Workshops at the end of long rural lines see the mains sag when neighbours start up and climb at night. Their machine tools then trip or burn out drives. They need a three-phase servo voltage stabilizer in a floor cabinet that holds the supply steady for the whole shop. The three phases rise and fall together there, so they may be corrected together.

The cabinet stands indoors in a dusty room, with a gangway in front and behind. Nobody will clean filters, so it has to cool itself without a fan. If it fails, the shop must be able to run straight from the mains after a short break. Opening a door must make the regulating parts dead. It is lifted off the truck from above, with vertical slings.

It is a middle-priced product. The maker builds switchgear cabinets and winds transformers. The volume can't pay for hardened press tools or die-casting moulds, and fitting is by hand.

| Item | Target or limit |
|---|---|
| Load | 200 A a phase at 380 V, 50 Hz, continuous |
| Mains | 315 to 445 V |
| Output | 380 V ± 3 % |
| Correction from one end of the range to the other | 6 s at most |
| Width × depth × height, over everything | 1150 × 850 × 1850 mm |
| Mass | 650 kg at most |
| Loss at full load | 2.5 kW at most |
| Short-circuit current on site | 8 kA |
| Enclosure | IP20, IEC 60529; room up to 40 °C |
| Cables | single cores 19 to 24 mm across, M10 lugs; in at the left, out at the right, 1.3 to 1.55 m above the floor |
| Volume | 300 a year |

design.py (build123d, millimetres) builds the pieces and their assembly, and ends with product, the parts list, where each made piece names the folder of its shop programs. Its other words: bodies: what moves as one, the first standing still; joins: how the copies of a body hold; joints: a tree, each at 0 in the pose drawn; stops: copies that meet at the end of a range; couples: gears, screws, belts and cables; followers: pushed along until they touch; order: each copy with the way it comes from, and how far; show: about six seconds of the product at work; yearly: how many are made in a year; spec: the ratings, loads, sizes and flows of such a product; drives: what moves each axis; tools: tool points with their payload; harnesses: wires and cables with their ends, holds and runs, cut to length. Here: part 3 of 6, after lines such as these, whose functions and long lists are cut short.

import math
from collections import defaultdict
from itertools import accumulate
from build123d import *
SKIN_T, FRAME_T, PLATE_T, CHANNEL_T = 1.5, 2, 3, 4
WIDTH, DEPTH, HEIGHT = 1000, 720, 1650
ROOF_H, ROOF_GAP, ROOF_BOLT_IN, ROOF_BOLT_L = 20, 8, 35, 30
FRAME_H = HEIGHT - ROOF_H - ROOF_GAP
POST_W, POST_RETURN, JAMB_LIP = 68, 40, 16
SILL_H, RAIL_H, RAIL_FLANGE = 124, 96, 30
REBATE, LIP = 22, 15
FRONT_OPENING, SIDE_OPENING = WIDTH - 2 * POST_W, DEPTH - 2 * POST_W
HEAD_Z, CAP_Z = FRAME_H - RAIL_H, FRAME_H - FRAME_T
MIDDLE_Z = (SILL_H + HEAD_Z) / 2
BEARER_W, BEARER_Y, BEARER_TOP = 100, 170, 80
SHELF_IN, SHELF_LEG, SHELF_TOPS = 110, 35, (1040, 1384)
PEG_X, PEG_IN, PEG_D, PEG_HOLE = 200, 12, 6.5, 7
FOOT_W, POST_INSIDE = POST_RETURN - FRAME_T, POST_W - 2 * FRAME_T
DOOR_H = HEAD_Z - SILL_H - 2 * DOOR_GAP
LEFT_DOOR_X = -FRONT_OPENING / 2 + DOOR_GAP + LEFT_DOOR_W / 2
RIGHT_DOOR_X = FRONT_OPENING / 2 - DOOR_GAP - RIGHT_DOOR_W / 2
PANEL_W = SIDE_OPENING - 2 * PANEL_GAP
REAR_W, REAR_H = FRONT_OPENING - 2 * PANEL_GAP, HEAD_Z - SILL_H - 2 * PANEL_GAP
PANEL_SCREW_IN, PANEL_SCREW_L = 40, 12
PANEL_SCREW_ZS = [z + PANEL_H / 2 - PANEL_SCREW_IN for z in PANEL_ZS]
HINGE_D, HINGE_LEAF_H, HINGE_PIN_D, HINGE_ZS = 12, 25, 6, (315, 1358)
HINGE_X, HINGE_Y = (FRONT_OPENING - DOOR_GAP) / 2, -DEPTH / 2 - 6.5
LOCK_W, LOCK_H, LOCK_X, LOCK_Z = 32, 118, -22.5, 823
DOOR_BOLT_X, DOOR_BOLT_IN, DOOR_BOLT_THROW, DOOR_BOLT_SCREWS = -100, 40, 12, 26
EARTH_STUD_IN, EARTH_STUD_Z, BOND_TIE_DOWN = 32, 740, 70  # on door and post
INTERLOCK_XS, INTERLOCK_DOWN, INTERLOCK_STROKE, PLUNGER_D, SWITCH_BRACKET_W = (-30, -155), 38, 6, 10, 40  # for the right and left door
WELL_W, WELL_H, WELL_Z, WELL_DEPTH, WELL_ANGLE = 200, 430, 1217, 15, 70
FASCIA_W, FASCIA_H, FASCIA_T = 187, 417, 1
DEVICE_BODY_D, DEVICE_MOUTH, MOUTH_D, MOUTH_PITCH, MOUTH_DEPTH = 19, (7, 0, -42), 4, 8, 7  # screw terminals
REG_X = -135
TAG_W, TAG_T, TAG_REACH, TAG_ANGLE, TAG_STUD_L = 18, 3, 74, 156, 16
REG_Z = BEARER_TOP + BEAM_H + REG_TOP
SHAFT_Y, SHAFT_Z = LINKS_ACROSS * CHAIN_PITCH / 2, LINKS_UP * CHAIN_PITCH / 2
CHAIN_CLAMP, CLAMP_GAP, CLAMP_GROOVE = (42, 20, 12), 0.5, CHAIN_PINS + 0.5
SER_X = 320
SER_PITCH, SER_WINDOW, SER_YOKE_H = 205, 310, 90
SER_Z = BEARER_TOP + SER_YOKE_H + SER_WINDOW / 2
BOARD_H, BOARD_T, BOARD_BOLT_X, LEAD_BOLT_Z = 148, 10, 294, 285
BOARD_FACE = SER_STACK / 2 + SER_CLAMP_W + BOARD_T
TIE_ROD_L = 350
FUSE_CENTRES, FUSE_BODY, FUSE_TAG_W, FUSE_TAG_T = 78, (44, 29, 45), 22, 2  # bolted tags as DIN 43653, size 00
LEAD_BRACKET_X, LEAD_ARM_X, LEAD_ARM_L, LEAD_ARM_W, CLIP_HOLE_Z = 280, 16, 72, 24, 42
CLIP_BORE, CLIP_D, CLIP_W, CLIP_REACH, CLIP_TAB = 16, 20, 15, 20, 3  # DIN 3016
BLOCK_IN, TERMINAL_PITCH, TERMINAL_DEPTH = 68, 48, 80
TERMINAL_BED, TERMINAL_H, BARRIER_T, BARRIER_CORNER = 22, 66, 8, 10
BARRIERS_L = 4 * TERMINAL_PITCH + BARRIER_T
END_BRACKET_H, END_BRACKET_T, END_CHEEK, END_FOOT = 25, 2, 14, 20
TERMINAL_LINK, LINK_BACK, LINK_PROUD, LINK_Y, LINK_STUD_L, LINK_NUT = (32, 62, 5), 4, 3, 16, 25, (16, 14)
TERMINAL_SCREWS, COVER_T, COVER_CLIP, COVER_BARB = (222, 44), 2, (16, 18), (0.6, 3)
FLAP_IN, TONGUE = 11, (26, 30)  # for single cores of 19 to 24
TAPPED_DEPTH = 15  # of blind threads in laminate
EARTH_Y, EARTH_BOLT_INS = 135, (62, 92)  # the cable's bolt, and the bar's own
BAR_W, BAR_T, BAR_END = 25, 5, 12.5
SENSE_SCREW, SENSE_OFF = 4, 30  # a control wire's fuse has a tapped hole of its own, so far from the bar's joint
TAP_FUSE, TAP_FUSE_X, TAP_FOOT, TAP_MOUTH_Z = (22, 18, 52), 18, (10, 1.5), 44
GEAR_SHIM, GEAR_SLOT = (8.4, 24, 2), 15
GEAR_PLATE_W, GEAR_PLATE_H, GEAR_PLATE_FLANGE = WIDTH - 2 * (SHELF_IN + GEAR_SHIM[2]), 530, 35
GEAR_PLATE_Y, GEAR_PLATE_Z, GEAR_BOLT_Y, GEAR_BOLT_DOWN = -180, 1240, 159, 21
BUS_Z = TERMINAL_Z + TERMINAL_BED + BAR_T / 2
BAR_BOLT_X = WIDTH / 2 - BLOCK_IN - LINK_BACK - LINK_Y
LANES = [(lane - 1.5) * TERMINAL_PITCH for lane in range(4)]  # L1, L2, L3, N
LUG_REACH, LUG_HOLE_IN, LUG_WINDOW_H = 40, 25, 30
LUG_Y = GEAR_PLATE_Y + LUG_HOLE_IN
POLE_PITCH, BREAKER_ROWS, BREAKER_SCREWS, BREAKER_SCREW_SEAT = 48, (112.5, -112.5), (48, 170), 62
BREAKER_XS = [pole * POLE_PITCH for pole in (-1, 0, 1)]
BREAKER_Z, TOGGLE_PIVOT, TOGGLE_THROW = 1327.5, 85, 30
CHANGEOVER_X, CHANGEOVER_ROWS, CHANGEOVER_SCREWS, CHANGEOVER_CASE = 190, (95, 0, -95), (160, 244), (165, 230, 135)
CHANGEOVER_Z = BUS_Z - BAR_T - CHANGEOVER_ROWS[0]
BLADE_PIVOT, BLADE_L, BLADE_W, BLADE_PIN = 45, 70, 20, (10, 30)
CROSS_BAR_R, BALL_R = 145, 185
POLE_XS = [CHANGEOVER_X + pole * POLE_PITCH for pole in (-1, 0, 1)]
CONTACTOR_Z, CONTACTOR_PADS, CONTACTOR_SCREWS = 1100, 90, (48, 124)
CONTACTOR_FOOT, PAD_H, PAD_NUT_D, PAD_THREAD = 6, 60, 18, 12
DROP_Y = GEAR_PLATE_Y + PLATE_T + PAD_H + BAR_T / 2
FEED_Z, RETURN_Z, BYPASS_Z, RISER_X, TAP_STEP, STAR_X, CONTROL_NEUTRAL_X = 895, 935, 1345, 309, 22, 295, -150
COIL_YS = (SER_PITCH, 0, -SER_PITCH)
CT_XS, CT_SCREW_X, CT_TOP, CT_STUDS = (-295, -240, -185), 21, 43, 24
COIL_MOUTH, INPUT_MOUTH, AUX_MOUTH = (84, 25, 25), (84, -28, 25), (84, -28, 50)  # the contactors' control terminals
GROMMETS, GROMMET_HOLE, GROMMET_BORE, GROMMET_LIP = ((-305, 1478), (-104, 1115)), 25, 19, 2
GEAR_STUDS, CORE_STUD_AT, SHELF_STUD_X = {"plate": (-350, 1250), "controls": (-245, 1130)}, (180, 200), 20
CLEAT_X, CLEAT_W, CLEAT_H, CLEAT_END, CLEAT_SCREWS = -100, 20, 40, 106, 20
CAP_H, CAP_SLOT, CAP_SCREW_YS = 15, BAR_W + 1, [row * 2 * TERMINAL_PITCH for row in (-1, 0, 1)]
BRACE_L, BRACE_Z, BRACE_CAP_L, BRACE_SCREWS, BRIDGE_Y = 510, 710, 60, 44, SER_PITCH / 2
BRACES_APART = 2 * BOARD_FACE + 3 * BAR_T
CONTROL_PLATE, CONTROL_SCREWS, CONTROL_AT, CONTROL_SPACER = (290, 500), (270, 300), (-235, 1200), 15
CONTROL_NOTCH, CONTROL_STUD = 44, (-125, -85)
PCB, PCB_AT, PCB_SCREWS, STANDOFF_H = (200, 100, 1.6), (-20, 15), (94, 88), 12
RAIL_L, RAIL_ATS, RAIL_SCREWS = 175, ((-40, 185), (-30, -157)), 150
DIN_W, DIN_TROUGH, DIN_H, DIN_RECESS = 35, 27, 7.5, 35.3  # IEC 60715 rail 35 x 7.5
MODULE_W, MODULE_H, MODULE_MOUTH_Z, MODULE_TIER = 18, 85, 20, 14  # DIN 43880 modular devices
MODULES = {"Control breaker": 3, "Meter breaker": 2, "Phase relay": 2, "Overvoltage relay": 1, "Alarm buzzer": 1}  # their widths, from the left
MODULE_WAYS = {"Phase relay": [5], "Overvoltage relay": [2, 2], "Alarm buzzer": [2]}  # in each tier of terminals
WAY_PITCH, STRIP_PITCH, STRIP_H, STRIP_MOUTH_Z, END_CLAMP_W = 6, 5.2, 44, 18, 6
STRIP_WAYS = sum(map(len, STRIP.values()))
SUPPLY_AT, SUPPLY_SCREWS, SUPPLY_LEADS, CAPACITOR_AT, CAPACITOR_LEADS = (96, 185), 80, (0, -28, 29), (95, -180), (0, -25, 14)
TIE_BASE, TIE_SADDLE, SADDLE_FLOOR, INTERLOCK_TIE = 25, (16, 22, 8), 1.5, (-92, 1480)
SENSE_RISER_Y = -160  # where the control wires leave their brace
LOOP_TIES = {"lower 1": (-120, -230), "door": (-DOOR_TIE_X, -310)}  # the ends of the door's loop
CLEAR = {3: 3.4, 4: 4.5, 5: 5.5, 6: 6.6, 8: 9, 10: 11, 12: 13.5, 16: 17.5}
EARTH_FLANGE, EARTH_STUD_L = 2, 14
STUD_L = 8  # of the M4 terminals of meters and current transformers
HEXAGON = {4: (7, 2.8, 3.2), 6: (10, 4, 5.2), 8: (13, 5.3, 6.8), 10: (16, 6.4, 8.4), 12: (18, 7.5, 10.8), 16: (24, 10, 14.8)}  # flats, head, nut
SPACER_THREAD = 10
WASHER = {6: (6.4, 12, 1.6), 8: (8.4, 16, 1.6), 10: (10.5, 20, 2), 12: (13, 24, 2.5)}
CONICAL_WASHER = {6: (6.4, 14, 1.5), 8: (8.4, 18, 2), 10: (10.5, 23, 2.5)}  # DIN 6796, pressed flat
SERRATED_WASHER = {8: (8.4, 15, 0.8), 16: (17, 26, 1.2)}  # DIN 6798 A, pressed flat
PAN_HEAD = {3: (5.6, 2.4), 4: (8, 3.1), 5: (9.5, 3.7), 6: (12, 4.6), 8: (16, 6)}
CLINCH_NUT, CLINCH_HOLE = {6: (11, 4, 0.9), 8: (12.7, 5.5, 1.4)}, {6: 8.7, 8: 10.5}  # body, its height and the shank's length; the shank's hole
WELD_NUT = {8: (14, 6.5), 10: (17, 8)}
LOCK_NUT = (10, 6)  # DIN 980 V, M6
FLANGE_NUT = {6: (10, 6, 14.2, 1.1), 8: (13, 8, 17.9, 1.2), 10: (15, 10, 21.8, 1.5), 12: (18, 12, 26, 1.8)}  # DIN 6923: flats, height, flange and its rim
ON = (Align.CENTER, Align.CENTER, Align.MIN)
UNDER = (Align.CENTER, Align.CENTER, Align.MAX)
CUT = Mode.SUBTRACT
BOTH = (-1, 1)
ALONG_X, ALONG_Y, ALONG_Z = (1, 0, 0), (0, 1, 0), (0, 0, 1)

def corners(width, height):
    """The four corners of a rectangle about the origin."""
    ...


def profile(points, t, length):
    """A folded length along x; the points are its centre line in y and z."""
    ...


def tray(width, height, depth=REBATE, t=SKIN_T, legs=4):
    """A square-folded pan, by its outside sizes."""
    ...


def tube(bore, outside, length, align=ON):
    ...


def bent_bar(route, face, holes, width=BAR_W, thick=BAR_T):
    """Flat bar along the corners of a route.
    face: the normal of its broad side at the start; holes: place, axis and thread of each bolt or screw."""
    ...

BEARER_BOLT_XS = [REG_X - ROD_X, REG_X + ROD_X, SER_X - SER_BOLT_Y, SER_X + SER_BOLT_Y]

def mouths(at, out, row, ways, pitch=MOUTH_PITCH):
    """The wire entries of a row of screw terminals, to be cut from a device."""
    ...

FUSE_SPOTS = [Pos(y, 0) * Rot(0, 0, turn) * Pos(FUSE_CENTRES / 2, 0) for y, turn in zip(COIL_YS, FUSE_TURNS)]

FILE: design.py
def make_terminal_block():
    """Four open ways between five barriers, and a groove at each end for the cover's barbs; the origin lies under its middle, and y points into the cabinet."""
    with BuildPart() as block:
        Box(BARRIERS_L, TERMINAL_DEPTH, TERMINAL_H, align=ON)
        fillet(block.edges().filter_by(Axis.X).group_by(Axis.Z)[-1], BARRIER_CORNER)
        with Locations([(x, 0, TERMINAL_BED - LINK_PROUD) for x in LANES]):
            Box(TERMINAL_PITCH - BARRIER_T, TERMINAL_DEPTH, TERMINAL_H, align=ON, mode=CUT)
        with BuildSketch(Plane.XY.offset(TERMINAL_BED)), Locations([(x, LINK_BACK) for x in LANES]):
            RectangleRounded(*TERMINAL_LINK[:2], 2)
        extrude(amount=-TERMINAL_LINK[2], mode=CUT)
        with Locations([(x, LINK_BACK + LINK_Y, TERMINAL_BED) for x in LANES]):
            Cylinder(LINK_NUT[0] / 2, LINK_NUT[1], align=UNDER, mode=CUT)
        with Locations((0, LINK_BACK, TERMINAL_H - COVER_CLIP[1])), GridLocations(BARRIERS_L, 0, 2, 1):
            Box(2 * COVER_BARB[0], COVER_CLIP[0], COVER_BARB[1], align=ON, mode=CUT)
    return block.part


def make_terminal_bracket():
    """Pressed end of the block, in the block's coordinates: a web, two cheeks and a foot."""
    outward = (Align.MIN, Align.CENTER, Align.MIN)
    with BuildPart() as bracket:
        with Locations((BARRIERS_L / 2, 0)):
            Box(END_CHEEK, TERMINAL_DEPTH, END_BRACKET_H, align=outward)
            with Locations((END_BRACKET_T, 0)):
                Box(END_CHEEK, TERMINAL_DEPTH - 2 * END_BRACKET_T, END_BRACKET_H, align=outward, mode=CUT)
            Box(END_FOOT, TERMINAL_DEPTH - 6 * END_BRACKET_T, END_BRACKET_T, align=outward)
        uprights = bracket.edges().filter_by(Axis.Z).group_by(Axis.X)
        fillet(uprights[0] + uprights[-1], END_BRACKET_T)
        with Locations(corners(*TERMINAL_SCREWS)[2:]):
            Hole(CLEAR[6] / 2)
    return bracket.part


def make_terminal_cover():
    # The block's clear clip-on lid, with a flap set back in each way, out of which the fitter breaks a tongue for the cable
    front, top, bottom = FLAP_IN - TERMINAL_DEPTH / 2, TERMINAL_H + COVER_T / 2, TERMINAL_BED - LINK_PROUD + 1
    end, tip, (barb, ramp) = BARRIERS_L / 2, TERMINAL_H - COVER_CLIP[1], COVER_BARB
    with BuildPart() as cover:
        add(profile([(front, bottom), (front, top), (TERMINAL_DEPTH / 2 - 1, top)], COVER_T, BARRIERS_L))
        with Locations((0, front)), GridLocations(TERMINAL_PITCH, 0, 5, 1):
            Box(BARRIER_T + 2, 4 * COVER_T, TERMINAL_H + COVER_T, align=ON, mode=CUT)
        with Locations([(x, front, bottom) for x in LANES]), GridLocations(TONGUE[0], 0, 2, 1):
            Box(2, COVER_T, TONGUE[1], align=ON, mode=CUT)
        with BuildSketch(Plane.XZ.offset(-LINK_BACK)):
            Polygon((end, tip), (end + COVER_T, tip), (end + COVER_T, TERMINAL_H + COVER_T), (end, TERMINAL_H + COVER_T),
                    (end, tip + ramp), (end - barb, tip + ramp), align=None)
            mirror(about=Plane.YZ)
        extrude(amount=COVER_CLIP[0] / 2, both=True)
    return cover.part


EARTH_BOLT_SPOTS = [(side * (WIDTH / 2 - inward), 0) for side in BOTH for inward in EARTH_BOLT_INS]


def make_earth_bar():
    # From the mains' earth in one terminal box to the load's in the other
    with BuildPart() as bar:
        Box(WIDTH - 2 * (EARTH_BOLT_INS[0] - BAR_END), BAR_W, BAR_T, align=ON)
        with Locations(EARTH_BOLT_SPOTS):
            Hole(CLEAR[10] / 2)
    return bar.part


# ---------------------------------------------------------------- Bars, by phase 0 to 2
# Each layout gives the bar's route, the normal of its broad side at the start, and its bolts, in the cabinet's frame.

BREAKER_BAR_ZS = [BREAKER_Z + row + BAR_T for row in BREAKER_ROWS]
CHANGEOVER_BAR_ZS = [CHANGEOVER_Z + row + BAR_T for row in CHANGEOVER_ROWS]
LEAD_JOINT_Z = SER_Z + LEAD_BOLT_Z
FEED_X, RETURN_X = (SER_X + side * (BOARD_FACE + 1.5 * BAR_T) for side in BOTH)


def input_layout(phase):
    """From the input block, through a current transformer, to the breaker's tap."""
    x, y = BREAKER_XS[phase], LANES[phase]
    route = [(-BAR_BOLT_X - BAR_END, y, BUS_Z), (x + BAR_END, y, BUS_Z)]
    return route, ALONG_Z, [((at, y, BUS_Z), ALONG_Z, 10) for at in (-BAR_BOLT_X, x)]


def tap_layout(phase):
    """From the breaker's upper lug, over the nearer phases, down onto its input bar."""
    x, y, high, low = BREAKER_XS[phase], LANES[phase], BREAKER_BAR_ZS[0], BUS_Z + BAR_T
    route = [(x, LUG_Y - BAR_END, high), (x, y - TAP_STEP, high), (x, y - TAP_STEP, low), (x, y + BAR_END, low)]
    return route, ALONG_Z, [((x, LUG_Y, high), ALONG_Z, 10), ((x, y, low), ALONG_Z, 10)]


def to_coil(x, level, lead_x, phase):
    """From a contactor's lower pad, along the level to a coil, and down onto the coil's lead."""
    y, pad = COIL_YS[phase], CONTACTOR_Z - CONTACTOR_PADS
    route = [(x, DROP_Y, pad + BAR_END), (x, DROP_Y, level), (x, y, level), (lead_x, y, level), (lead_x, y, LEAD_JOINT_Z - BAR_END)]
    return route, ALONG_Y, [((x, DROP_Y, pad), ALONG_Y, 10), ((lead_x, y, LEAD_JOINT_Z), ALONG_X, 10)]


def to_contactor(x, lug):
    """From a switch's lug down onto a contactor's upper pad."""
    pad = CONTACTOR_Z + CONTACTOR_PADS
    route = [(x, LUG_Y - BAR_END, lug), (x, DROP_Y, lug), (x, DROP_Y, pad - BAR_END)]
    return route, ALONG_Z, [((x, LUG_Y, lug), ALONG_Z, 10), ((x, DROP_Y, pad), ALONG_Y, 10)]


def breaker_link_layout(phase):
    """From the breaker's lower lug to the input contactor."""
    return to_contactor(BREAKER_XS[phase], BREAKER_BAR_ZS[1])


def bypass_layout(phase):
    """From the breaker's lower lug, over the output bars, to the changeover's bypass row; it also feeds the start circuit and the input voltmeter."""
    x, pole, y, low = BREAKER_XS[phase], POLE_XS[phase], LANES[phase], BREAKER_BAR_ZS[1] + BAR_T
    route = [(x, LUG_Y - BAR_END, low), (x, y, low), (x, y, BYPASS_Z), (pole, y, BYPASS_Z), (pole, y, BUS_Z), (pole, LUG_Y - BAR_END, BUS_Z)]
    return route, ALONG_Z, [((x, LUG_Y, low), ALONG_Z, 10), ((pole, LUG_Y, BUS_Z), ALONG_Z, 10), ((x, LUG_Y + SENSE_OFF, low), ALONG_Z, SENSE_SCREW)]


def feed_layout(phase):
    """From the input contactor to the start of the series winding."""
    return to_coil(BREAKER_XS[phase], FEED_Z, FEED_X, phase)


def return_layout(phase):
    """From the output contactor to the finish of the series winding."""
    return to_coil(POLE_XS[phase], RETURN_Z, RETURN_X, phase)


def link_layout(phase):
    """From the changeover's regulated row to the output contactor."""
    return to_contactor(POLE_XS[phase], CHANGEOVER_BAR_ZS[2])


def output_layout(phase):
    """From the changeover's common row up to the output block; it also feeds the output voltmeter and lamp."""
    x, y, z = POLE_XS[phase], LANES[2 - phase], CHANGEOVER_BAR_ZS[1]
    route = [(x, LUG_Y - BAR_END, z), (x, y, z), (RISER_X, y, z), (RISER_X, y, BUS_Z), (BAR_BOLT_X + BAR_END, y, BUS_Z)]
    return route, ALONG_Z, [((x, LUG_Y, z), ALONG_Z, 10), ((x, LUG_Y + SENSE_OFF, z), ALONG_Z, SENSE_SCREW), ((BAR_BOLT_X, y, BUS_Z), ALONG_Z, 10)]


def neutral_layout(lane):
    """Straight from block to block, with a stud each for the columns' star point and for the controls."""
    route = [(side * (BAR_BOLT_X + BAR_END), LANES[lane], BUS_Z) for side in BOTH]
    ends = [((side * BAR_BOLT_X, LANES[lane], BUS_Z), ALONG_Z, 10) for side in BOTH]
    return route, ALONG_Z, [*ends, *(((x, LANES[lane], BUS_Z), ALONG_Z, 8) for x in (STAR_X, CONTROL_NEUTRAL_X))]


def from_start(layout, phase):
    """A layout with the start of its route as the origin."""
    route, face, holes = layout(phase)
    start = Vector(route[0])
    return [Vector(point) - start for point in route], face, [(Vector(at) - start, axis, thread) for at, axis, thread in holes]


def make_input_bar(phase):
    return bent_bar(*from_start(input_layout, phase))


def make_tap_bar(phase):
    return bent_bar(*from_start(tap_layout, phase))


def make_bypass_bar(phase):
    return bent_bar(*from_start(bypass_layout, phase))


def make_feed_bar(phase):
    return bent_bar(*from_start(feed_layout, phase))


def make_return_bar(phase):
    return bent_bar(*from_start(return_layout, phase))


def make_link_bar():
    return bent_bar(*from_start(link_layout, 0))


def make_output_bar(phase):
    return bent_bar(*from_start(output_layout, phase))


def make_neutral_bar():
    return bent_bar(*from_start(neutral_layout, 3))


def make_bar_cleat():
    """Stands out from the switchgear plate under the four long bars."""
    back = GEAR_PLATE_Y + PLATE_T
    with BuildPart() as cleat:
        with Locations((0, (back + CLEAT_END) / 2)):
            Box(CLEAT_W, CLEAT_END - back, CLEAT_H, align=UNDER)
        with Locations([(0, y) for y in CAP_SCREW_YS]):
            Hole(5 / 2, TAPPED_DEPTH)
        with Locations([(0, back, (side * CLEAT_SCREWS - CLEAT_H) / 2) for side in BOTH]):
            Cylinder(6 / 2, TAPPED_DEPTH, rotation=(-90, 0, 0), align=ON, mode=CUT)
    return cleat.part


def make_cleat_cap():
    with BuildPart() as cap:
        Box(CLEAT_W, 2 * CLEAT_END, CAP_H, align=ON)
        with GridLocations(0, TERMINAL_PITCH, 1, 4):
            Box(CLEAT_W, CAP_SLOT, BAR_T, align=ON, mode=CUT)
        with Locations([(0, y) for y in CAP_SCREW_YS]):
            Hole(CLEAR[5] / 2)
    return cap.part


def make_bar_brace():
    """Ties the three upright bars on one side of the series transformer together, and carries cables; the bars lie on z = 0."""
    with BuildPart() as brace:
        Box(BRACE_L, CLEAT_W, CAP_H, align=UNDER)
        with GridLocations(SER_PITCH, 0, 3, 1), GridLocations(BRACE_SCREWS, 0, 2, 1):
            Hole(5 / 2)
        with Locations((SENSE_RISER_Y, 0)):
            Hole(4 / 2)
        with Locations((BRIDGE_Y, CLEAT_W / 2, -CAP_H / 2)):
            Cylinder(5 / 2, CLEAT_W, rotation=(90, 0, 0), align=ON, mode=CUT)
    return brace.part


def make_brace_cap():
    """Stands clear of the brace, z = 0, so that its screws squeeze the bar."""
    with BuildPart() as cap:
        with Locations((0, 0, CLAMP_GAP)):
            Box(BRACE_CAP_L, CLEAT_W, CAP_H, align=ON)
        Box(CAP_SLOT, CLEAT_W, BAR_T, align=ON, mode=CUT)
        with GridLocations(BRACE_SCREWS, 0, 2, 1):
            Hole(CLEAR[5] / 2)
    return cap.part


def make_cable_bridge():
    """Strut from brace to brace, which carries the column feeds high over the hot yoke."""
    with BuildPart() as bridge:
        Box(BRACES_APART + CAP_H, CLEAT_W, CAP_H, align=ON)
        with GridLocations(BRACES_APART, 0, 2, 1):
            Hole(CLEAR[5] / 2)
    return bridge.part


def tap_mouth(side):
    return TAP_FUSE_X + side * TAP_FUSE[0] / 2, 0, TAP_MOUTH_Z


def make_tap_fuse():
    """Its foot is screwed on a bar, so that no unfused wire leaves it; the origin is that screw's hole. The terminal takes its wire from either side."""
    width, thick = TAP_FOOT
    with BuildPart() as holder:
        with Locations((TAP_FUSE_X, 0)):
            Box(*TAP_FUSE, align=ON)
        chamfer(holder.edges().group_by(Axis.Z)[-1], 2)
        with Locations((-width / 2, 0)):
            Box(TAP_FUSE_X, width, thick, align=(Align.MIN, Align.CENTER, Align.MIN))
        Hole(CLEAR[4] / 2)
        with Locations((tap_mouth(1)[0], 0, 3)):  # hinged carrier of the fuse link
            Box(6, 14, 34, align=ON)
        for side in BOTH:
            add(mouths(tap_mouth(side), (side, 0, 0), ALONG_Y, 1), mode=CUT)
    return holder.part


def make_current_transformer():
    """The bar runs along x through the origin."""
    with BuildPart() as ct:
        with BuildSketch(Plane.YZ), Locations((0, 5)):
            RectangleRounded(58, 76, 8)
        extrude(amount=15, both=True)
        with Locations((0, 0, 0.5)):
            Box(30, BAR_W + 1, BAR_T + 1, mode=CUT)
        with Locations((CT_SCREW_X, 0, 10)):
            Box(12, 14, 8)
            Cylinder(5 / 2, 8, mode=CUT)
        with Locations((0, 0, CT_TOP)), GridLocations(0, CT_STUDS, 1, 2):
            Cylinder(4 / 2, STUD_L, align=ON)
    return ct.part


# ---------------------------------------------------------------- Switchgear


def make_switchgear_plate():
    """Its front lies on z = 0. Breaker and changeover are connected from behind, through the windows."""
    with BuildPart() as plate:
        add(tray(GEAR_PLATE_W, GEAR_PLATE_H, GEAR_PLATE_FLANGE, PLATE_T))
        with BuildSketch(), Locations((0, -GEAR_PLATE_Z)):
            for xs, z, rows in ((BREAKER_XS, BREAKER_Z, BREAKER_ROWS), (POLE_XS, CHANGEOVER_Z, CHANGEOVER_ROWS)):
                with Locations([(xs[1], z + row) for row in rows]):
                    RectangleRounded(xs[2] - xs[0] + BAR_W + 20, LUG_WINDOW_H, 5)
            for at, screws in (((BREAKER_XS[1], BREAKER_Z), BREAKER_SCREWS), ((CHANGEOVER_X, CHANGEOVER_Z), CHANGEOVER_SCREWS),
                               ((BREAKER_XS[1], CONTACTOR_Z), CONTACTOR_SCREWS), ((CHANGEOVER_X, CONTACTOR_Z), CONTACTOR_SCREWS),
                               (CONTROL_AT, CONTROL_SCREWS)):
                with Locations(at), GridLocations(*screws, 2, 2):
                    Circle(6 / 2)
            with Locations((CLEAT_X, BUS_Z - (BAR_T + CLEAT_H) / 2)), GridLocations(0, CLEAT_SCREWS, 1, 2):
                Circle(CLEAR[6] / 2)
            with Locations(GROMMETS):
                Circle(GROMMET_HOLE / 2)
        extrude(amount=-PLATE_T, mode=CUT)
        with BuildSketch(Plane.YZ), Locations([(top - GEAR_BOLT_DOWN - GEAR_PLATE_Z, GEAR_PLATE_Y + GEAR_BOLT_Y) for top in SHELF_TOPS]):
            SlotOverall(GEAR_SLOT, CLEAR[8])
        extrude(amount=GEAR_PLATE_W / 2, both=True, mode=CUT)
    return plate.part


def make_plate_shim():
    """Fills the gap between the plate's flange and a shelf."""
    return tube(*GEAR_SHIM)


def make_grommet():
    with BuildPart() as grommet:
        with Locations((0, 0, GROMMET_LIP)):
            add(tube(GROMMET_BORE, GROMMET_HOLE + 2 * GROMMET_LIP, PLATE_T + 2 * GROMMET_LIP, UNDER))
        fillet(grommet.edges().filter_by(GeomType.CIRCLE), 0.8)
        add(tube(GROMMET_HOLE, 2 * GROMMET_HOLE, PLATE_T, UNDER), mode=CUT)
    return grommet.part


def rear_lug():
    """With a captive nut under it, as no spanner gets between the poles."""
    with BuildPart() as lug:
        Box(BAR_W, BAR_T, LUG_REACH, align=UNDER)
        with Locations(Pos(0, BAR_T / 2, -LUG_HOLE_IN) * Rot(-90, 0, 0)):
            Cylinder(PAD_NUT_D / 2, PAD_THREAD, align=UNDER)
            Hole(10 / 2)
    return lug.part


def make_breaker():
    with BuildPart() as breaker:
        Box(150, 257, 97, align=ON)
        chamfer(breaker.edges().group_by(Axis.Z)[-1], 3)
        Box(140, 110, 105, align=ON)
        with Locations((0, 0, TOGGLE_PIVOT - 10)):
            Box(16.4, 40, 40, align=ON, mode=CUT)
        with Locations((0, 0, TOGGLE_PIVOT)):
            Cylinder(6.1 / 2, 26, rotation=(0, 90, 0), mode=CUT)
        with Locations((0, 0, 97)), GridLocations(*BREAKER_SCREWS, 2, 2):
            CounterBoreHole(CLEAR[6] / 2, 14 / 2, 97 - BREAKER_SCREW_SEAT)
        with Locations([(x, 257 / 2, z) for x in BREAKER_XS for z in (55, 65, 75)]):  # arc vents
            Box(30, 10, 4, mode=CUT)
        with Locations([(x, row) for x in BREAKER_XS for row in BREAKER_ROWS]):
            add(rear_lug())
    return breaker.part


def make_breaker_toggle():
    """The origin is its pivot."""
    with BuildPart() as toggle:
        Box(16, 12, 50, align=ON)
        with Locations((0, 0, 32)):
            Box(34, 14, 22, align=ON)
        Cylinder(16 / 2, 16, rotation=(0, 90, 0))
        Cylinder(6 / 2, 25.8, rotation=(0, 90, 0))
    return toggle.part


def make_changeover():
    """Blades and arc chutes stay inside its case over the whole throw; only the handle's insulating arms pass the slots."""
    with BuildPart() as switch:
        Box(*CHANGEOVER_CASE, align=ON)
        chamfer(switch.edges().group_by(Axis.Z)[-1].filter_by(Axis.X), 30)
        Box(185, 260, 20, align=ON)
        with Locations((0, 0, BLADE_PIVOT - BLADE_W / 2)), GridLocations(POLE_PITCH, 0, 3, 1):
            Box(BAR_T + 1, *CHANGEOVER_CASE[1:], align=ON, mode=CUT)
        with Locations((0, 0, BLADE_PIVOT)), GridLocations(POLE_PITCH, 0, 3, 1):
            Cylinder((BLADE_PIN[0] + 0.1) / 2, BLADE_PIN[1] + 0.2, rotation=(0, 90, 0), mode=CUT)
        with GridLocations(*CHANGEOVER_SCREWS, 2, 2):
            Hole(CLEAR[6] / 2)
        with Locations([(x - CHANGEOVER_X, row) for x in POLE_XS for row in CHANGEOVER_ROWS]):
            add(rear_lug())
    return switch.part


def make_changeover_blade():
    """Thrown down to the regulated side; the origin is its pivot."""
    with BuildPart() as blade:
        with BuildSketch(Plane.YZ), Locations((-BLADE_L / 2, 0)):
            SlotCenterToCenter(BLADE_L, BLADE_W)
        extrude(amount=BAR_T / 2, both=True)
        Cylinder(BLADE_PIN[0] / 2, BLADE_PIN[1], rotation=(0, 90, 0))
    return blade.part


def make_changeover_handle():
    """Cross bar and ball, with an insulating arm to each blade; the origin is their pivot."""
    with BuildPart() as handle:
        with Locations((0, -CROSS_BAR_R)):
            Box(2 * POLE_PITCH + 26, 26, 26)
            Cylinder(14 / 2, BALL_R - CROSS_BAR_R, rotation=(90, 0, 0), align=ON)
            with GridLocations(POLE_PITCH, 0, 3, 1):
                Box(BAR_T, CROSS_BAR_R - BLADE_L, BLADE_W - 4, align=(Align.CENTER, Align.MIN, Align.CENTER))
        with Locations((0, -BALL_R)):
            Sphere(36 / 2)
        with GridLocations(POLE_PITCH, 0, 3, 1):
            add(make_changeover_blade(), mode=CUT)
    return handle.part


PAD_SPOTS = [(pole * POLE_PITCH, end * CONTACTOR_PADS) for pole in (-1, 0, 1) for end in BOTH]


def contactor(*blocks):
    """Foot, magnet case and arc chute, three poles with a pad and a captive nut at each end, and blocks of control terminals, by place and ways."""
    with BuildPart() as device:
        for case in ((145, 140, CONTACTOR_FOOT), (145, 104, 120), (136, 86, 195)):
            Box(*case, align=ON)
        chamfer(device.edges().group_by(Axis.Z)[-1], 3)
        with Locations((0, 0, 195)), GridLocations(POLE_PITCH - 5, 16, 3, 5):  # vents
            Box(POLE_PITCH - 20, 6, 12, mode=CUT)
        for mouth, ways in blocks:
            with Locations(mouth):
                Box(14, (ways + 1) * MOUTH_PITCH, 16, align=(Align.MAX, Align.CENTER, Align.CENTER))
            add(mouths(mouth, ALONG_X, ALONG_Y, ways), mode=CUT)
        with GridLocations(*CONTACTOR_SCREWS, 2, 2):
            Hole(CLEAR[6] / 2)
        with Locations((0, 0, PAD_H)):
            with GridLocations(POLE_PITCH, 0, 3, 1):
                Box(BAR_W, 2 * (CONTACTOR_PADS + BAR_END), BAR_T, align=UNDER)
            with Locations(PAD_SPOTS):
                Cylinder(PAD_NUT_D / 2, PAD_THREAD, align=UNDER)
                Hole(10 / 2)
    return device.part


def make_input_contactor():
    """Makes both transformers dead on a stop, an open door, a blown column fuse or overvoltage.
    Its first block is coil and holding contact: A1, 14 with two entries, 13, A2. The second is one contact that makes and one that breaks."""
    return contactor((INPUT_MOUTH, 5), (AUX_MOUTH, 4))


def make_contactor():
    """Connects the load once the voltage has settled. It bears the 378 A that the breaker lets through on the highest mains."""
    return contactor((COIL_MOUTH, 2))


# ---------------------------------------------------------------- Controls

PCB_SPOTS = [(PCB_AT[0] + column * PCB_SCREWS[0], PCB_AT[1] + side * PCB_SCREWS[1] / 2) for column in (-1, 0, 1) for side in BOTH]
RAIL_SPOTS = [(x + side * RAIL_SCREWS / 2, y) for x, y in RAIL_ATS for side in BOTH]
SUPPLY_SPOTS = [(SUPPLY_AT[0] + side * SUPPLY_SCREWS / 2, SUPPLY_AT[1]) for side in BOTH]


def make_control_plate():
    with BuildPart() as plate:
        with BuildSketch():
            RectangleRounded(*CONTROL_PLATE, 4)
            with Locations(Vector(GROMMETS[1]) - Vector(CONTROL_AT) + Vector(CONTROL_NOTCH / 2, 0)):  # clears the lower grommet
                SlotCenterToCenter(CONTROL_NOTCH, CONTROL_NOTCH, mode=CUT)
        extrude(amount=-FRAME_T)
        with GridLocations(*CONTROL_SCREWS, 2, 2):
            Hole(CLEAR[6] / 2)
        with Locations(PCB_SPOTS):
            Hole(4.2 / 2)
        with Locations([*RAIL_SPOTS, *SUPPLY_SPOTS, CAPACITOR_AT, LOOP_TIES["lower 1"]]):
            Hole(4 / 2)
    return plate.part


def make_spacer(d, flats, length, stud):
    """Hexagon spacer: its stud lies under z = 0, and its top is tapped."""
    with BuildPart() as spacer:
        add(hexagon(flats, length))
        Cylinder(d / 2, stud, align=UNDER)
        with Locations((0, 0, length)):
            Cylinder(d / 2, SPACER_THREAD, align=UNDER, mode=CUT)
    return spacer.part


def make_control_board():
    with BuildPart() as board:
        Box(*PCB, align=ON)
        with GridLocations(*PCB_SCREWS, 3, 2):
            Hole(3.2 / 2)
    return board.part


def make_standoff():
    return tube(3, 4.2, STANDOFF_H)

def make_din_rail():
    wall, lip = DIN_TROUGH / 2 - 0.5, DIN_H - 0.5
    with BuildPart() as din:
        add(profile([(-DIN_W / 2, lip), (-wall, lip), (-wall, 0.5), (wall, 0.5), (wall, lip), (DIN_W / 2, lip)], 1, RAIL_L))
        with BuildSketch(), GridLocations(25, 0, RAIL_L // 25, 1):
            SlotOverall(15, 5.3)
        extrude(amount=1, mode=CUT)
    return din.part


def din_body(width, height, depth):
    """A device with a DIN foot, whose floor lies on z = 0."""
    with BuildPart() as device:
        with Locations((0, 0, -4)):
            Box(width, height, depth + 4, align=ON)
        Box(width, DIN_RECESS, 1.2, align=UNDER, mode=CUT)
        Box(width, DIN_W - 2 * 1.2, 4, align=UNDER, mode=CUT)
    return device.part


def module(piece):
    with BuildPart() as device:
        add(din_body(MODULES[piece] * MODULE_W, MODULE_H, 44))
        Box(MODULES[piece] * MODULE_W, 45, 66, align=ON)
    return device.part


def make_small_breaker(piece):
    poles = MODULES[piece]
    with BuildPart() as mcb:
        add(module(piece))
        with Locations((0, 6, 66)):
            Box(poles * MODULE_W - 4, 8, 9, align=ON)
        with Locations((0, 0, MODULE_MOUTH_Z)), GridLocations(MODULE_W, MODULE_H, poles, 2):
            Box(8, 24, 8, mode=CUT)
        with Locations((0, 0, 44)), GridLocations(MODULE_W, 66, poles, 2):
            Cylinder(7 / 2, 12, mode=CUT)
    return mcb.part


def make_wired_module(piece):
    with BuildPart() as relay:
        add(module(piece))
        for tier, ways in enumerate(MODULE_WAYS[piece]):
            add(mouths((0, -MODULE_H / 2, MODULE_MOUTH_Z + tier * MODULE_TIER), (0, -1, 0), ALONG_X, ways, WAY_PITCH), mode=CUT)
            with Locations((0, tier * WAY_PITCH - 33, 44)), GridLocations(WAY_PITCH, 0, ways, 1):
                Cylinder(4 / 2, 12, mode=CUT)
    return relay.part


def make_terminal_strip():
    with BuildPart() as strip:
        add(din_body(STRIP_WAYS * STRIP_PITCH, STRIP_H, 38))
        with Locations((0, 0, STRIP_MOUTH_Z)), GridLocations(STRIP_PITCH, STRIP_H, STRIP_WAYS, 2):
            Box(4.4, 20, 6, mode=CUT)
        with Locations((0, 0, 38)), GridLocations(STRIP_PITCH, 24, STRIP_WAYS, 2):
            Cylinder(4 / 2, 12, mode=CUT)
    return strip.part


def make_end_clamp():
    return din_body(END_CLAMP_W, STRIP_H, 28)


def make_control_transformer():
    """EI 66 core in a foot frame."""
    with BuildPart() as transformer:
        Box(SUPPLY_SCREWS + 12, 30, 1.5, align=ON)
        Box(66, 30, 57, align=ON)
        with BuildSketch(Plane.XY.offset(13)):
            RectangleRounded(43, -2 * SUPPLY_LEADS[1], 8)
        extrude(amount=32)
        with GridLocations(SUPPLY_SCREWS, 0, 2, 1):
            Hole(CLEAR[4] / 2)
    return transformer.part


def make_motor_capacitor():
    """The origin is the hole in its tab."""
    with BuildPart() as capacitor:
        Box(12, 14, 3, align=ON)
        Hole(CLEAR[4] / 2)
        with Locations((0, CAPACITOR_LEADS[1])):
            Box(38, 18, 28, align=(Align.CENTER, Align.MIN, Align.MIN))
    return capacitor.part


def make_tie_base():
    """The cable lies on its bridge, along x."""
    with BuildPart() as base:
        Box(TIE_BASE, TIE_BASE, 2, align=ON)
        Box(10, 8, 6, align=ON)
        with Locations((0, 0, 2)):
            Box(5, 8, 2, align=ON, mode=CUT)
    return base.part


def make_tie_saddle():
    """The cable lies on it along x, and the tie passes over the head of its screw."""
    with BuildPart() as mount:
        Box(*TIE_SADDLE, align=ON)
        chamfer(mount.edges().group_by(Axis.Z)[-1].filter_by(Axis.X), 3)
        with Locations((0, 0, TIE_SADDLE[2])):
            CounterBoreHole(CLEAR[4] / 2, 9 / 2, TIE_SADDLE[2] - SADDLE_FLOOR)
        with Locations((0, 0, SADDLE_FLOOR + PAN_HEAD[4][1])):
            Box(5, TIE_SADDLE[1], 1.8, align=ON, mode=CUT)
    return mount.part


# ---------------------------------------------------------------- Standard fasteners


def hexagon(flats, height):
    with BuildPart() as prism:
        with BuildSketch():
            RegularPolygon(flats / 2, 6, major_radius=False)
        extrude(amount=height)
    return prism.part


def make_bolt(d, length):
    with BuildPart() as bolt:
        add(hexagon(*HEXAGON[d][:2]))
        Cylinder(d / 2, length, align=UNDER)
    return bolt.part


def bolt_with_washer(d, length, washer):
    """The thread is rolled after the washer is put on, and keeps it; the origin lies under the washer."""
    _, outside, thick = washer
    with BuildPart() as bolt:
        Cylinder(outside / 2, thick, align=ON)
        with Locations((0, 0, thick)):
            add(make_bolt(d, length))
    return bolt.part


def make_sems_bolt(d, length):
    return bolt_with_washer(d, length, WASHER[d])


def make_pad_bolt(d, length):
    return bolt_with_washer(d, length, CONICAL_WASHER[d])


def make_screw(d, length):
    across, height = PAN_HEAD[d]
    with BuildPart() as screw:
        Cylinder(across / 2, height, align=ON)
        fillet(screw.edges().sort_by(Axis.Z)[-1], height / 2)
        Cylinder(d / 2, length, align=UNDER)
        with Locations((0, 0, height)), PolarLocations(0, 2, angular_range=180):
            Box(d, d / 5, height, mode=CUT)
    return screw.part


def make_panel_screw():
    """Its captive serrated washer bites through the paint and earths the panel; the origin lies under the washer."""
    _, outside, thick = SERRATED_WASHER[8]
    with BuildPart() as screw:
        Cylinder(outside / 2, thick, align=ON)
        with Locations((0, 0, thick)):
            add(make_screw(8, PANEL_SCREW_L))
    return screw.part


def make_set_screw(d, length):
    with BuildPart() as screw:
        Cylinder(d / 2, length, align=UNDER)
        with BuildSketch():
            RegularPolygon(d / 4, 6, major_radius=False)
        extrude(amount=-d / 2, mode=CUT)
    return screw.part


def make_nut(d):
    with BuildPart() as nut:
        add(hexagon(HEXAGON[d][0], HEXAGON[d][2]))
        Hole(d / 2)
    return nut.part


def make_flange_nut(d):
    flats, height, flange, rim = FLANGE_NUT[d]
    with BuildPart() as nut:
        add(hexagon(flats, height))
        Cylinder(flange / 2, rim, align=ON)
        Hole(d / 2)
    return nut.part


def make_combi_nut(d):
    """A nut with a captive conical washer; the origin lies under the washer."""
    _, outside, thick = CONICAL_WASHER[d]
    with BuildPart() as nut:
        Cylinder(outside / 2, thick, align=ON)
        with Locations((0, 0, thick)):
            add(make_nut(d))
        Hole(d / 2)
    return nut.part


def make_clinch_nut(d):
    across, height, shank = CLINCH_NUT[d]
    with BuildPart() as nut:
        Cylinder(across / 2, height, align=ON)
        Cylinder(CLINCH_HOLE[d] / 2, shank, align=UNDER)
        Hole(d / 2)
    return nut.part


def make_clinch_stud():
    with BuildPart() as stud:
        Cylinder(6 / 2, TAG_STUD_L, align=ON)
    return stud.part


def make_weld_nut(d):
    with BuildPart() as nut:
        add(hexagon(*WELD_NUT[d]))
        Hole(d / 2)
    return nut.part


def make_lock_nut():
    with BuildPart() as nut:
        add(hexagon(*LOCK_NUT))
        Hole(6 / 2)
    return nut.part


def make_serrated_washer(d):
    return tube(*SERRATED_WASHER[d])


def make_tie_rod():
    with BuildPart() as rod:
        Cylinder(10 / 2, TIE_ROD_L, align=UNDER)
    return rod.part


def make_earth_stud():
    with BuildPart() as stud:
        Cylinder(12 / 2, EARTH_FLANGE, align=ON)
        Cylinder(6 / 2, EARTH_STUD_L, align=ON)
    return stud.part


# ---------------------------------------------------------------- Where each copy lies, in the order of assembly

PLACES, BODIES, JOINS, ORDER, TIES, EARTHS, TAPS = defaultdict(list), defaultdict(list, cabinet=[]), [], [], {}, {}, {}
UP, DOWN, FORWARD, BACKWARD = (0, 0, 1), (0, 0, -1), (0, -1, 0), (0, 1, 0)
FLIP, FACING, HALF_TURNS = Rot(0, 180, 0), Rot(90, 0, 0), [Rot(0, 0, 180), Rot(0, 0, 0)]
PHASES = ("L1", "L2", "L3")

# A wall's x runs along it, its y inward
FRONT, RIGHT, REAR, LEFT = (Rot(0, 0, turn) * Pos(0, -(WIDTH if turn % 180 else DEPTH) / 2) for turn in (0, 90, 180, 270))
SIDES = (LEFT, RIGHT)
POST_TOPS = [wall * Pos(side * (WIDTH / 2 - ROOF_BOLT_IN), ROOF_BOLT_IN, CAP_Z) for wall in (FRONT, REAR) for side in BOTH]
LEFT_DOOR, RIGHT_DOOR = (FRONT * Pos(x, 0, MIDDLE_Z) * FACING for x in (LEFT_DOOR_X, RIGHT_DOOR_X))
FASCIA = FRONT * Pos(LEFT_DOOR_X, WELL_DEPTH - FASCIA_T, WELL_Z) * FACING
LOCK = FRONT * Pos(LOCK_X, 0, LOCK_Z) * FACING
DOOR_BOLTS = [FRONT * Pos(DOOR_BOLT_X, PEG_IN, MIDDLE_Z) * FACING * turn * Pos(0, DOOR_H / 2 - DOOR_BOLT_IN) for turn in HALF_TURNS]
REGULATOR = Pos(REG_X, 0, REG_Z)
SERIES = Pos(SER_X, 0, SER_Z) * Rot(0, 0, 90)
GEAR = Pos(0, GEAR_PLATE_Y, 0) * FACING
CONTROLS = GEAR * Pos(*CONTROL_AT, CONTROL_SPACER + FRAME_T)
FUSES = [SERIES * Pos(0, -BOARD_FACE - 2 * BAR_T, LEAD_BOLT_Z) * FACING * spot for spot in FUSE_SPOTS]
FUSE_SPACERS = [Pos((fuse * Pos(FUSE_CENTRES / 2, 0, -BAR_T)).position) * Plane.YZ.location for fuse in FUSES]
INTERLOCKS = [FRONT * Pos(x, REBATE + FRAME_T, HEAD_Z - INTERLOCK_DOWN) * FACING for x in INTERLOCK_XS]
SHAFTS = {"drive shaft": (-SHAFT_Y, SHAFT_Z), "upper rear shaft": (SHAFT_Y, SHAFT_Z),
          "lower rear shaft": (SHAFT_Y, -SHAFT_Z), "lower front shaft": (-SHAFT_Y, -SHAFT_Z)}


def towards(place, way=UP):
    """A direction of a place, in the cabinet's frame."""
    return tuple(round(v, 6) + 0.0 for v in (place * Pos(way)).position - place.position)


def raised(places, by):
    return [place * Pos(0, 0, by) for place in places]


def behind(places, by):
    """The seats on the far side of a grip."""
    return [place * FLIP for place in raised(places, -by)]


def spread(place, spots, z=0):
    return [place * Pos(x, y, z) for x, y in spots]


def listed(piece, places, body=None):
    """Adds copies of a piece and gives their names."""
    names = [f"{piece}-{len(PLACES[piece]) + k + 1}" for k in range(len(places))]
    PLACES[piece] += places
    if body:
        BODIES[body] += names
    return names


def way_in(way, travel, via):
    """A straight way in, or one whose last move is that and which comes there via other moves, given outward."""
    return {"path": [[v * travel for v in way], *via]} if via else {"from": way, "travel": travel}


def put(steps, piece, places, way=None, travel=40, body=None, via=(), **how):
    """Adds copies and their steps. They come from way, or as how says, or else each down its own z; via may depend on the place."""
    names, ways = listed(piece, places, body), defaultdict(list)
    for name, place in zip(names, places):
        ways[way or towards(place), tuple(via(place.position) if callable(via) else via)].append(name)
    if how or not steps:
        steps.append({"put": list(names), **how})
    else:
        steps += [{"put": some, **way_in(way, travel, moves)} for (way, moves), some in ways.items()]
    return names


def put_unit(steps, parts, way, travel=80, via=()):
    """Adds the parts of a bought unit, each as piece, place and body, in one step."""
    names = [listed(piece, [place], body)[0] for piece, place, body in parts]
    steps.append({"put": list(names), **way_in(way, travel, via)})
    return names


def put_group(steps, name, built, way=None, travel=None, via=(), **how):
    steps += [{"group": name, "steps": built}, {"put": [f"@{name}"], **(how or way_in(way, travel, via))}]


def join(names, others, kind):
    """Joins copies to one other, or in equal runs to each of several."""
    JOINS.extend([name, others[k * len(others) // len(names)], kind] for k, name in enumerate(names))


def screws(steps, d, length, seats, body=None, via=()):
    return put(steps, f"Screw M{d}x{length}", seats, travel=length + 2, body=body, via=via)


def nuts(steps, d, seats, body=None, via=(), live=False):
    """Flange nuts, or nuts with a conical washer where the joint carries current or may settle."""
    return put(steps, f"{'Combi' if live else 'Flange'} nut M{d}", seats, travel=26 if live else 24, body=body, via=via)


def bolts(steps, d, length, seats, grip=None, body=None, washer=False, via=(), live=False):
    """Hexagon bolts: through a grip into a nut, or with their washer into a thread."""
    put(steps, f"{'Sems bolt' if washer or not grip else 'Bolt'} M{d}x{length}", seats, travel=length + 2, body=body, via=via)
    if grip:
        nuts(steps, d, behind(seats, grip), body, live=live)


def pad_bolts(steps, seats, length=20, via=(), d=10, body=None):
    """Bolts with conical washers, into captive nuts."""
    put(steps, f"Pad bolt M{d}x{length}", seats, travel=length + 2, body=body, via=via)


def clinch_nuts(steps, d, seats, sheet, body=None):
    """Presses nuts into the holes of a sheet."""
    join(put(steps, f"Clinch nut M{d}", seats, travel=20, body=body), sheet, "press")


def tie_base(steps, name, place, on, via=(), body=None):
    """Sticks a tie base on a copy; harnesses find it by its name."""
    TIES[name], = base = put(steps, "Tie base", [place], travel=60, body=body, via=via)
    join(base, [on], "glue")


def tie_bases(steps, spots, face, on, back=None, body=None):
    """Sticks a table of tie bases on the front of a sheet, or on its back, which lies so far behind."""
    for name, (x, y, angle) in spots.items():
        place = face * Pos(x, y) * Rot(0, 0, angle)
        tie_base(steps, name, place * Pos(0, 0, -back) * Rot(180, 0, 0) if back else place, on, body=body)


def tie_saddle(steps, name, place, length=5, via=(), body=None):
    """Screws a tie saddle into a tapped hole; harnesses find it by its name."""
    TIES[name], = put(steps, "Tie saddle", [place], travel=20, body=body, via=via)
    screws(steps, 4, length, raised([place], SADDLE_FLOOR), body, via and [towards(place, (0, 0, 13)), *via])


def earth_stud(steps, name, place, on, body=None, via=()):
    """Welds an earth stud on a copy and gives it its nut; harnesses find it by its name."""
    EARTHS[name], = stud = put(steps, "Earth stud", [place], body=body)
    join(stud, [on], "weld")
    nuts(steps, 6, raised([place], EARTH_FLANGE), body, via)


def from_regulator_side(at):
    return [(math.copysign(100, at.X - REG_X), 0, 0)]


def over_front_or_back_sill(at):
    return [(0, math.copysign(60, at.Y), 0), (0, 0, 100), (0, math.copysign(200, at.Y), 0)]


def beside_series_clamp(at):
    return [(math.copysign(45, at.X - SER_X), 0, 0), (0, 0, 70), (200, 0, 0) if at.X > SER_X else (0, -700, 0)]


def through_left_side(at):
    return [(0, 25, 0), (0, 0, round(MIDDLE_Z + 120 - at.Z)), (0, 60, 0), (-600, 0, 0)]


def out_of_terminal_box(at):
    return [(math.copysign(120, at.X), 0, 0)]


def hinge_leaves(side, level):
    """The lower (-1) or upper (1) leaves on the left (-1) or right (1)."""
    return [Pos(side * HINGE_X, HINGE_Y, z + level * HINGE_LEAF_H / 2) * Rot(0, 90 - 90 * side * level, 0) for z in HINGE_ZS]


def weld_frame(steps):
    """MIG seams, ground flush outside; the frame is powder-coated as one."""
    floor = put(steps, "Floor", [Pos(0, 0, FRAME_T)])
    bearers = []
    for name, y in (("front bearer", -BEARER_Y), ("rear bearer", BEARER_Y)):
        built = []
        bearers += put(built, "Bearer", [Pos(0, y, BEARER_TOP)])
        join(put(built, "Weld nut M10", [Pos(x, y, BEARER_TOP - CHANNEL_T) * FLIP for x in BEARER_BOLT_XS]), bearers[-1:], "weld")
        put_group(steps, name, built, UP, 100)
    join(bearers, floor, "weld")
    posts, jambs, face_rails = [], [], []
    for wall in (FRONT, REAR):
        out = towards(wall, FORWARD)
        face_rails += put(steps, "Face sill", [wall], out, 100)
        posts += put(steps, "Corner post", [wall * Pos(side * WIDTH / 2, 0, FRAME_H / 2) * turn for side, turn in zip(BOTH, (Pos(), FLIP))], out, 100)
        face_rails += put(steps, "Face head", [wall * Pos(0, 0, HEAD_Z)], out, 100)
        join(2 * face_rails[-2:], posts[-2:], "weld")
        edges = [wall * Pos(side * FRONT_OPENING / 2, 0, MIDDLE_Z) * FACING * Rot(0, 0, -90 * side) for side in BOTH]
        jambs += put(steps, "Jamb", edges, towards(wall, BACKWARD), 80)
    join(floor * 2, face_rails[::2], "weld")
    feet = [wall * Pos(side * ((WIDTH - FOOT_W) / 2 - FRAME_T), POST_W / 2) for wall in (FRONT, REAR) for side in BOTH]
    join(put(steps, "Post foot", feet, travel=FRAME_H + 20), posts, "weld")
    join(jambs, posts, "weld")
    join(put(steps, "Switch bracket", INTERLOCKS, BACKWARD), face_rails[1:2], "weld")
    for wall, uprights in ((LEFT, [posts[3], posts[0]]), (RIGHT, posts[1:3]), (REAR, jambs[2:])):
        if wall is REAR:
            ledges = [(face_rails[2], SILL_H)]
        else:
            out = towards(wall, FORWARD)
            built = []
            shelves = put(steps, "Shelf", [wall * Pos(0, 0, SHELF_TOPS[0])], out, 140) + put(built, "Shelf", [wall * Pos(0, 0, SHELF_TOPS[1])])
            seats = spread(Pos(0, EARTH_Y, SHELF_TOPS[1]), [spot for spot in EARTH_BOLT_SPOTS if spot[0] * out[0] > 0])
            join(put(built, "Weld nut M10", behind(seats, PLATE_T)), shelves[1:], "weld")
            put_group(steps, shelves[1].lower(), built, out, 140)
            rails = [put(steps, piece, [wall * Pos(0, 0, z)], out, 60)[0]
                     for piece, z in (("Side sill", 0), ("Mid rail", MIDDLE_Z - RAIL_H / 2), ("Head rail", HEAD_Z))]
            join(2 * (rails + shelves), uprights, "weld")
            join(floor + bearers, rails[:1], "weld")
            ledges = [(rails[0], SILL_H), (rails[1], MIDDLE_Z + RAIL_H / 2)]
        for ledge, z in ledges:
            join(put(steps, "Panel peg", [wall * Pos(side * PEG_X, PEG_IN, z) for side in BOTH]), [ledge], "weld")
        x = (REAR_W if wall is REAR else PANEL_W) / 2 - PANEL_SCREW_IN
        lugs = [wall * Pos(side * x, SKIN_T, z) * FACING * Rot(0, 0, -90 * side) for side in BOTH for z in PANEL_SCREW_ZS]
        for k, lug in enumerate(lugs):
            built = []
            name = put(built, "Panel lug", [lug])
            join(put(built, "Weld nut M8", behind([lug], PLATE_T)), name, "weld")
            put_group(steps, name[0].lower(), built, towards(lug), 60)
            join(name, [uprights[k // 2]], "weld")
    for k, top in enumerate(POST_TOPS):
        built = []
        cap = put(built, "Post cap", [top])
        join(put(built, "Lifting boss", [top]), cap, "weld")
        put_group(steps, f"cap {k + 1}", built, UP, 60)
        join(cap, [posts[k]], "weld")
    for side, name, jamb in zip(BOTH, ("left", "right"), jambs):
        join(put(steps, "Hinge leaf", hinge_leaves(side, -1), FORWARD), [jamb], "weld")
        stud = FRONT * Pos(side * FRONT_OPENING / 2, POST_RETURN - 10, EARTH_STUD_Z) * Rot(0, -90 * side, 0)
        earth_stud(steps, f"{name} post", stud, jamb)
    for side, name, bearer in zip(BOTH, ("regulator", "series"), bearers):
        earth_stud(steps, name, Pos(CORE_STUD_AT[0], side * CORE_STUD_AT[1], BEARER_TOP), bearer)
    earth_stud(steps, "shelf", LEFT * Pos(SHELF_STUD_X, BLOCK_IN, SHELF_TOPS[1] - PLATE_T) * FLIP, "Shelf-2", via=[(0, 0, -40), (-150, 0, 0)])
    for place, turn, body in zip(INTERLOCKS, HALF_TURNS, ("right interlock", "left interlock")):
        put_unit(steps, [("Interlock switch", place * turn, None), ("Interlock plunger", place * turn, body)], FORWARD)
    put(steps, "Ring nut", behind(INTERLOCKS, FRAME_T), travel=60)


def fit_lead_bracket(steps, place, board, body=None, via=()):
    built, clip = [], [place * Pos(LEAD_ARM_X - FRAME_T / 2, 0, CLIP_HOLE_Z) * Rot(0, -90, 0)]
    bracket = put(built, "Lead bracket", [place], body=body)
    clinch_nuts(built, 8, raised([place], FRAME_T), bracket, body)
    clinch_nuts(built, 6, behind(clip, FRAME_T), bracket, body)
    put_group(steps, bracket[0].lower(), built, towards(place), 40, via)
    bolts(steps, 8, 25, behind([place], board), body=body, via=via)
    put(steps, "Cable clip", clip, body=body)
    screws(steps, 6, 10, raised(clip, CLIP_TAB), body)


def clamp_yoke(steps, kind, core, window, yoke_h, stack, way):
    """A yoke between its two clamps, which bear on its bare outer sheets and earth it; core is turned over for the lower one."""
    z = (window + yoke_h) / 2
    yoke = put(steps, f"{kind} yoke", [core * Pos(0, 0, z)], UP, 250)
    for turn in HALF_TURNS:
        place = core * turn * Pos(0, stack / 2, z)
        put(steps, f"{kind} clamp", [place], way or towards(place, BACKWARD), 250)
    return yoke
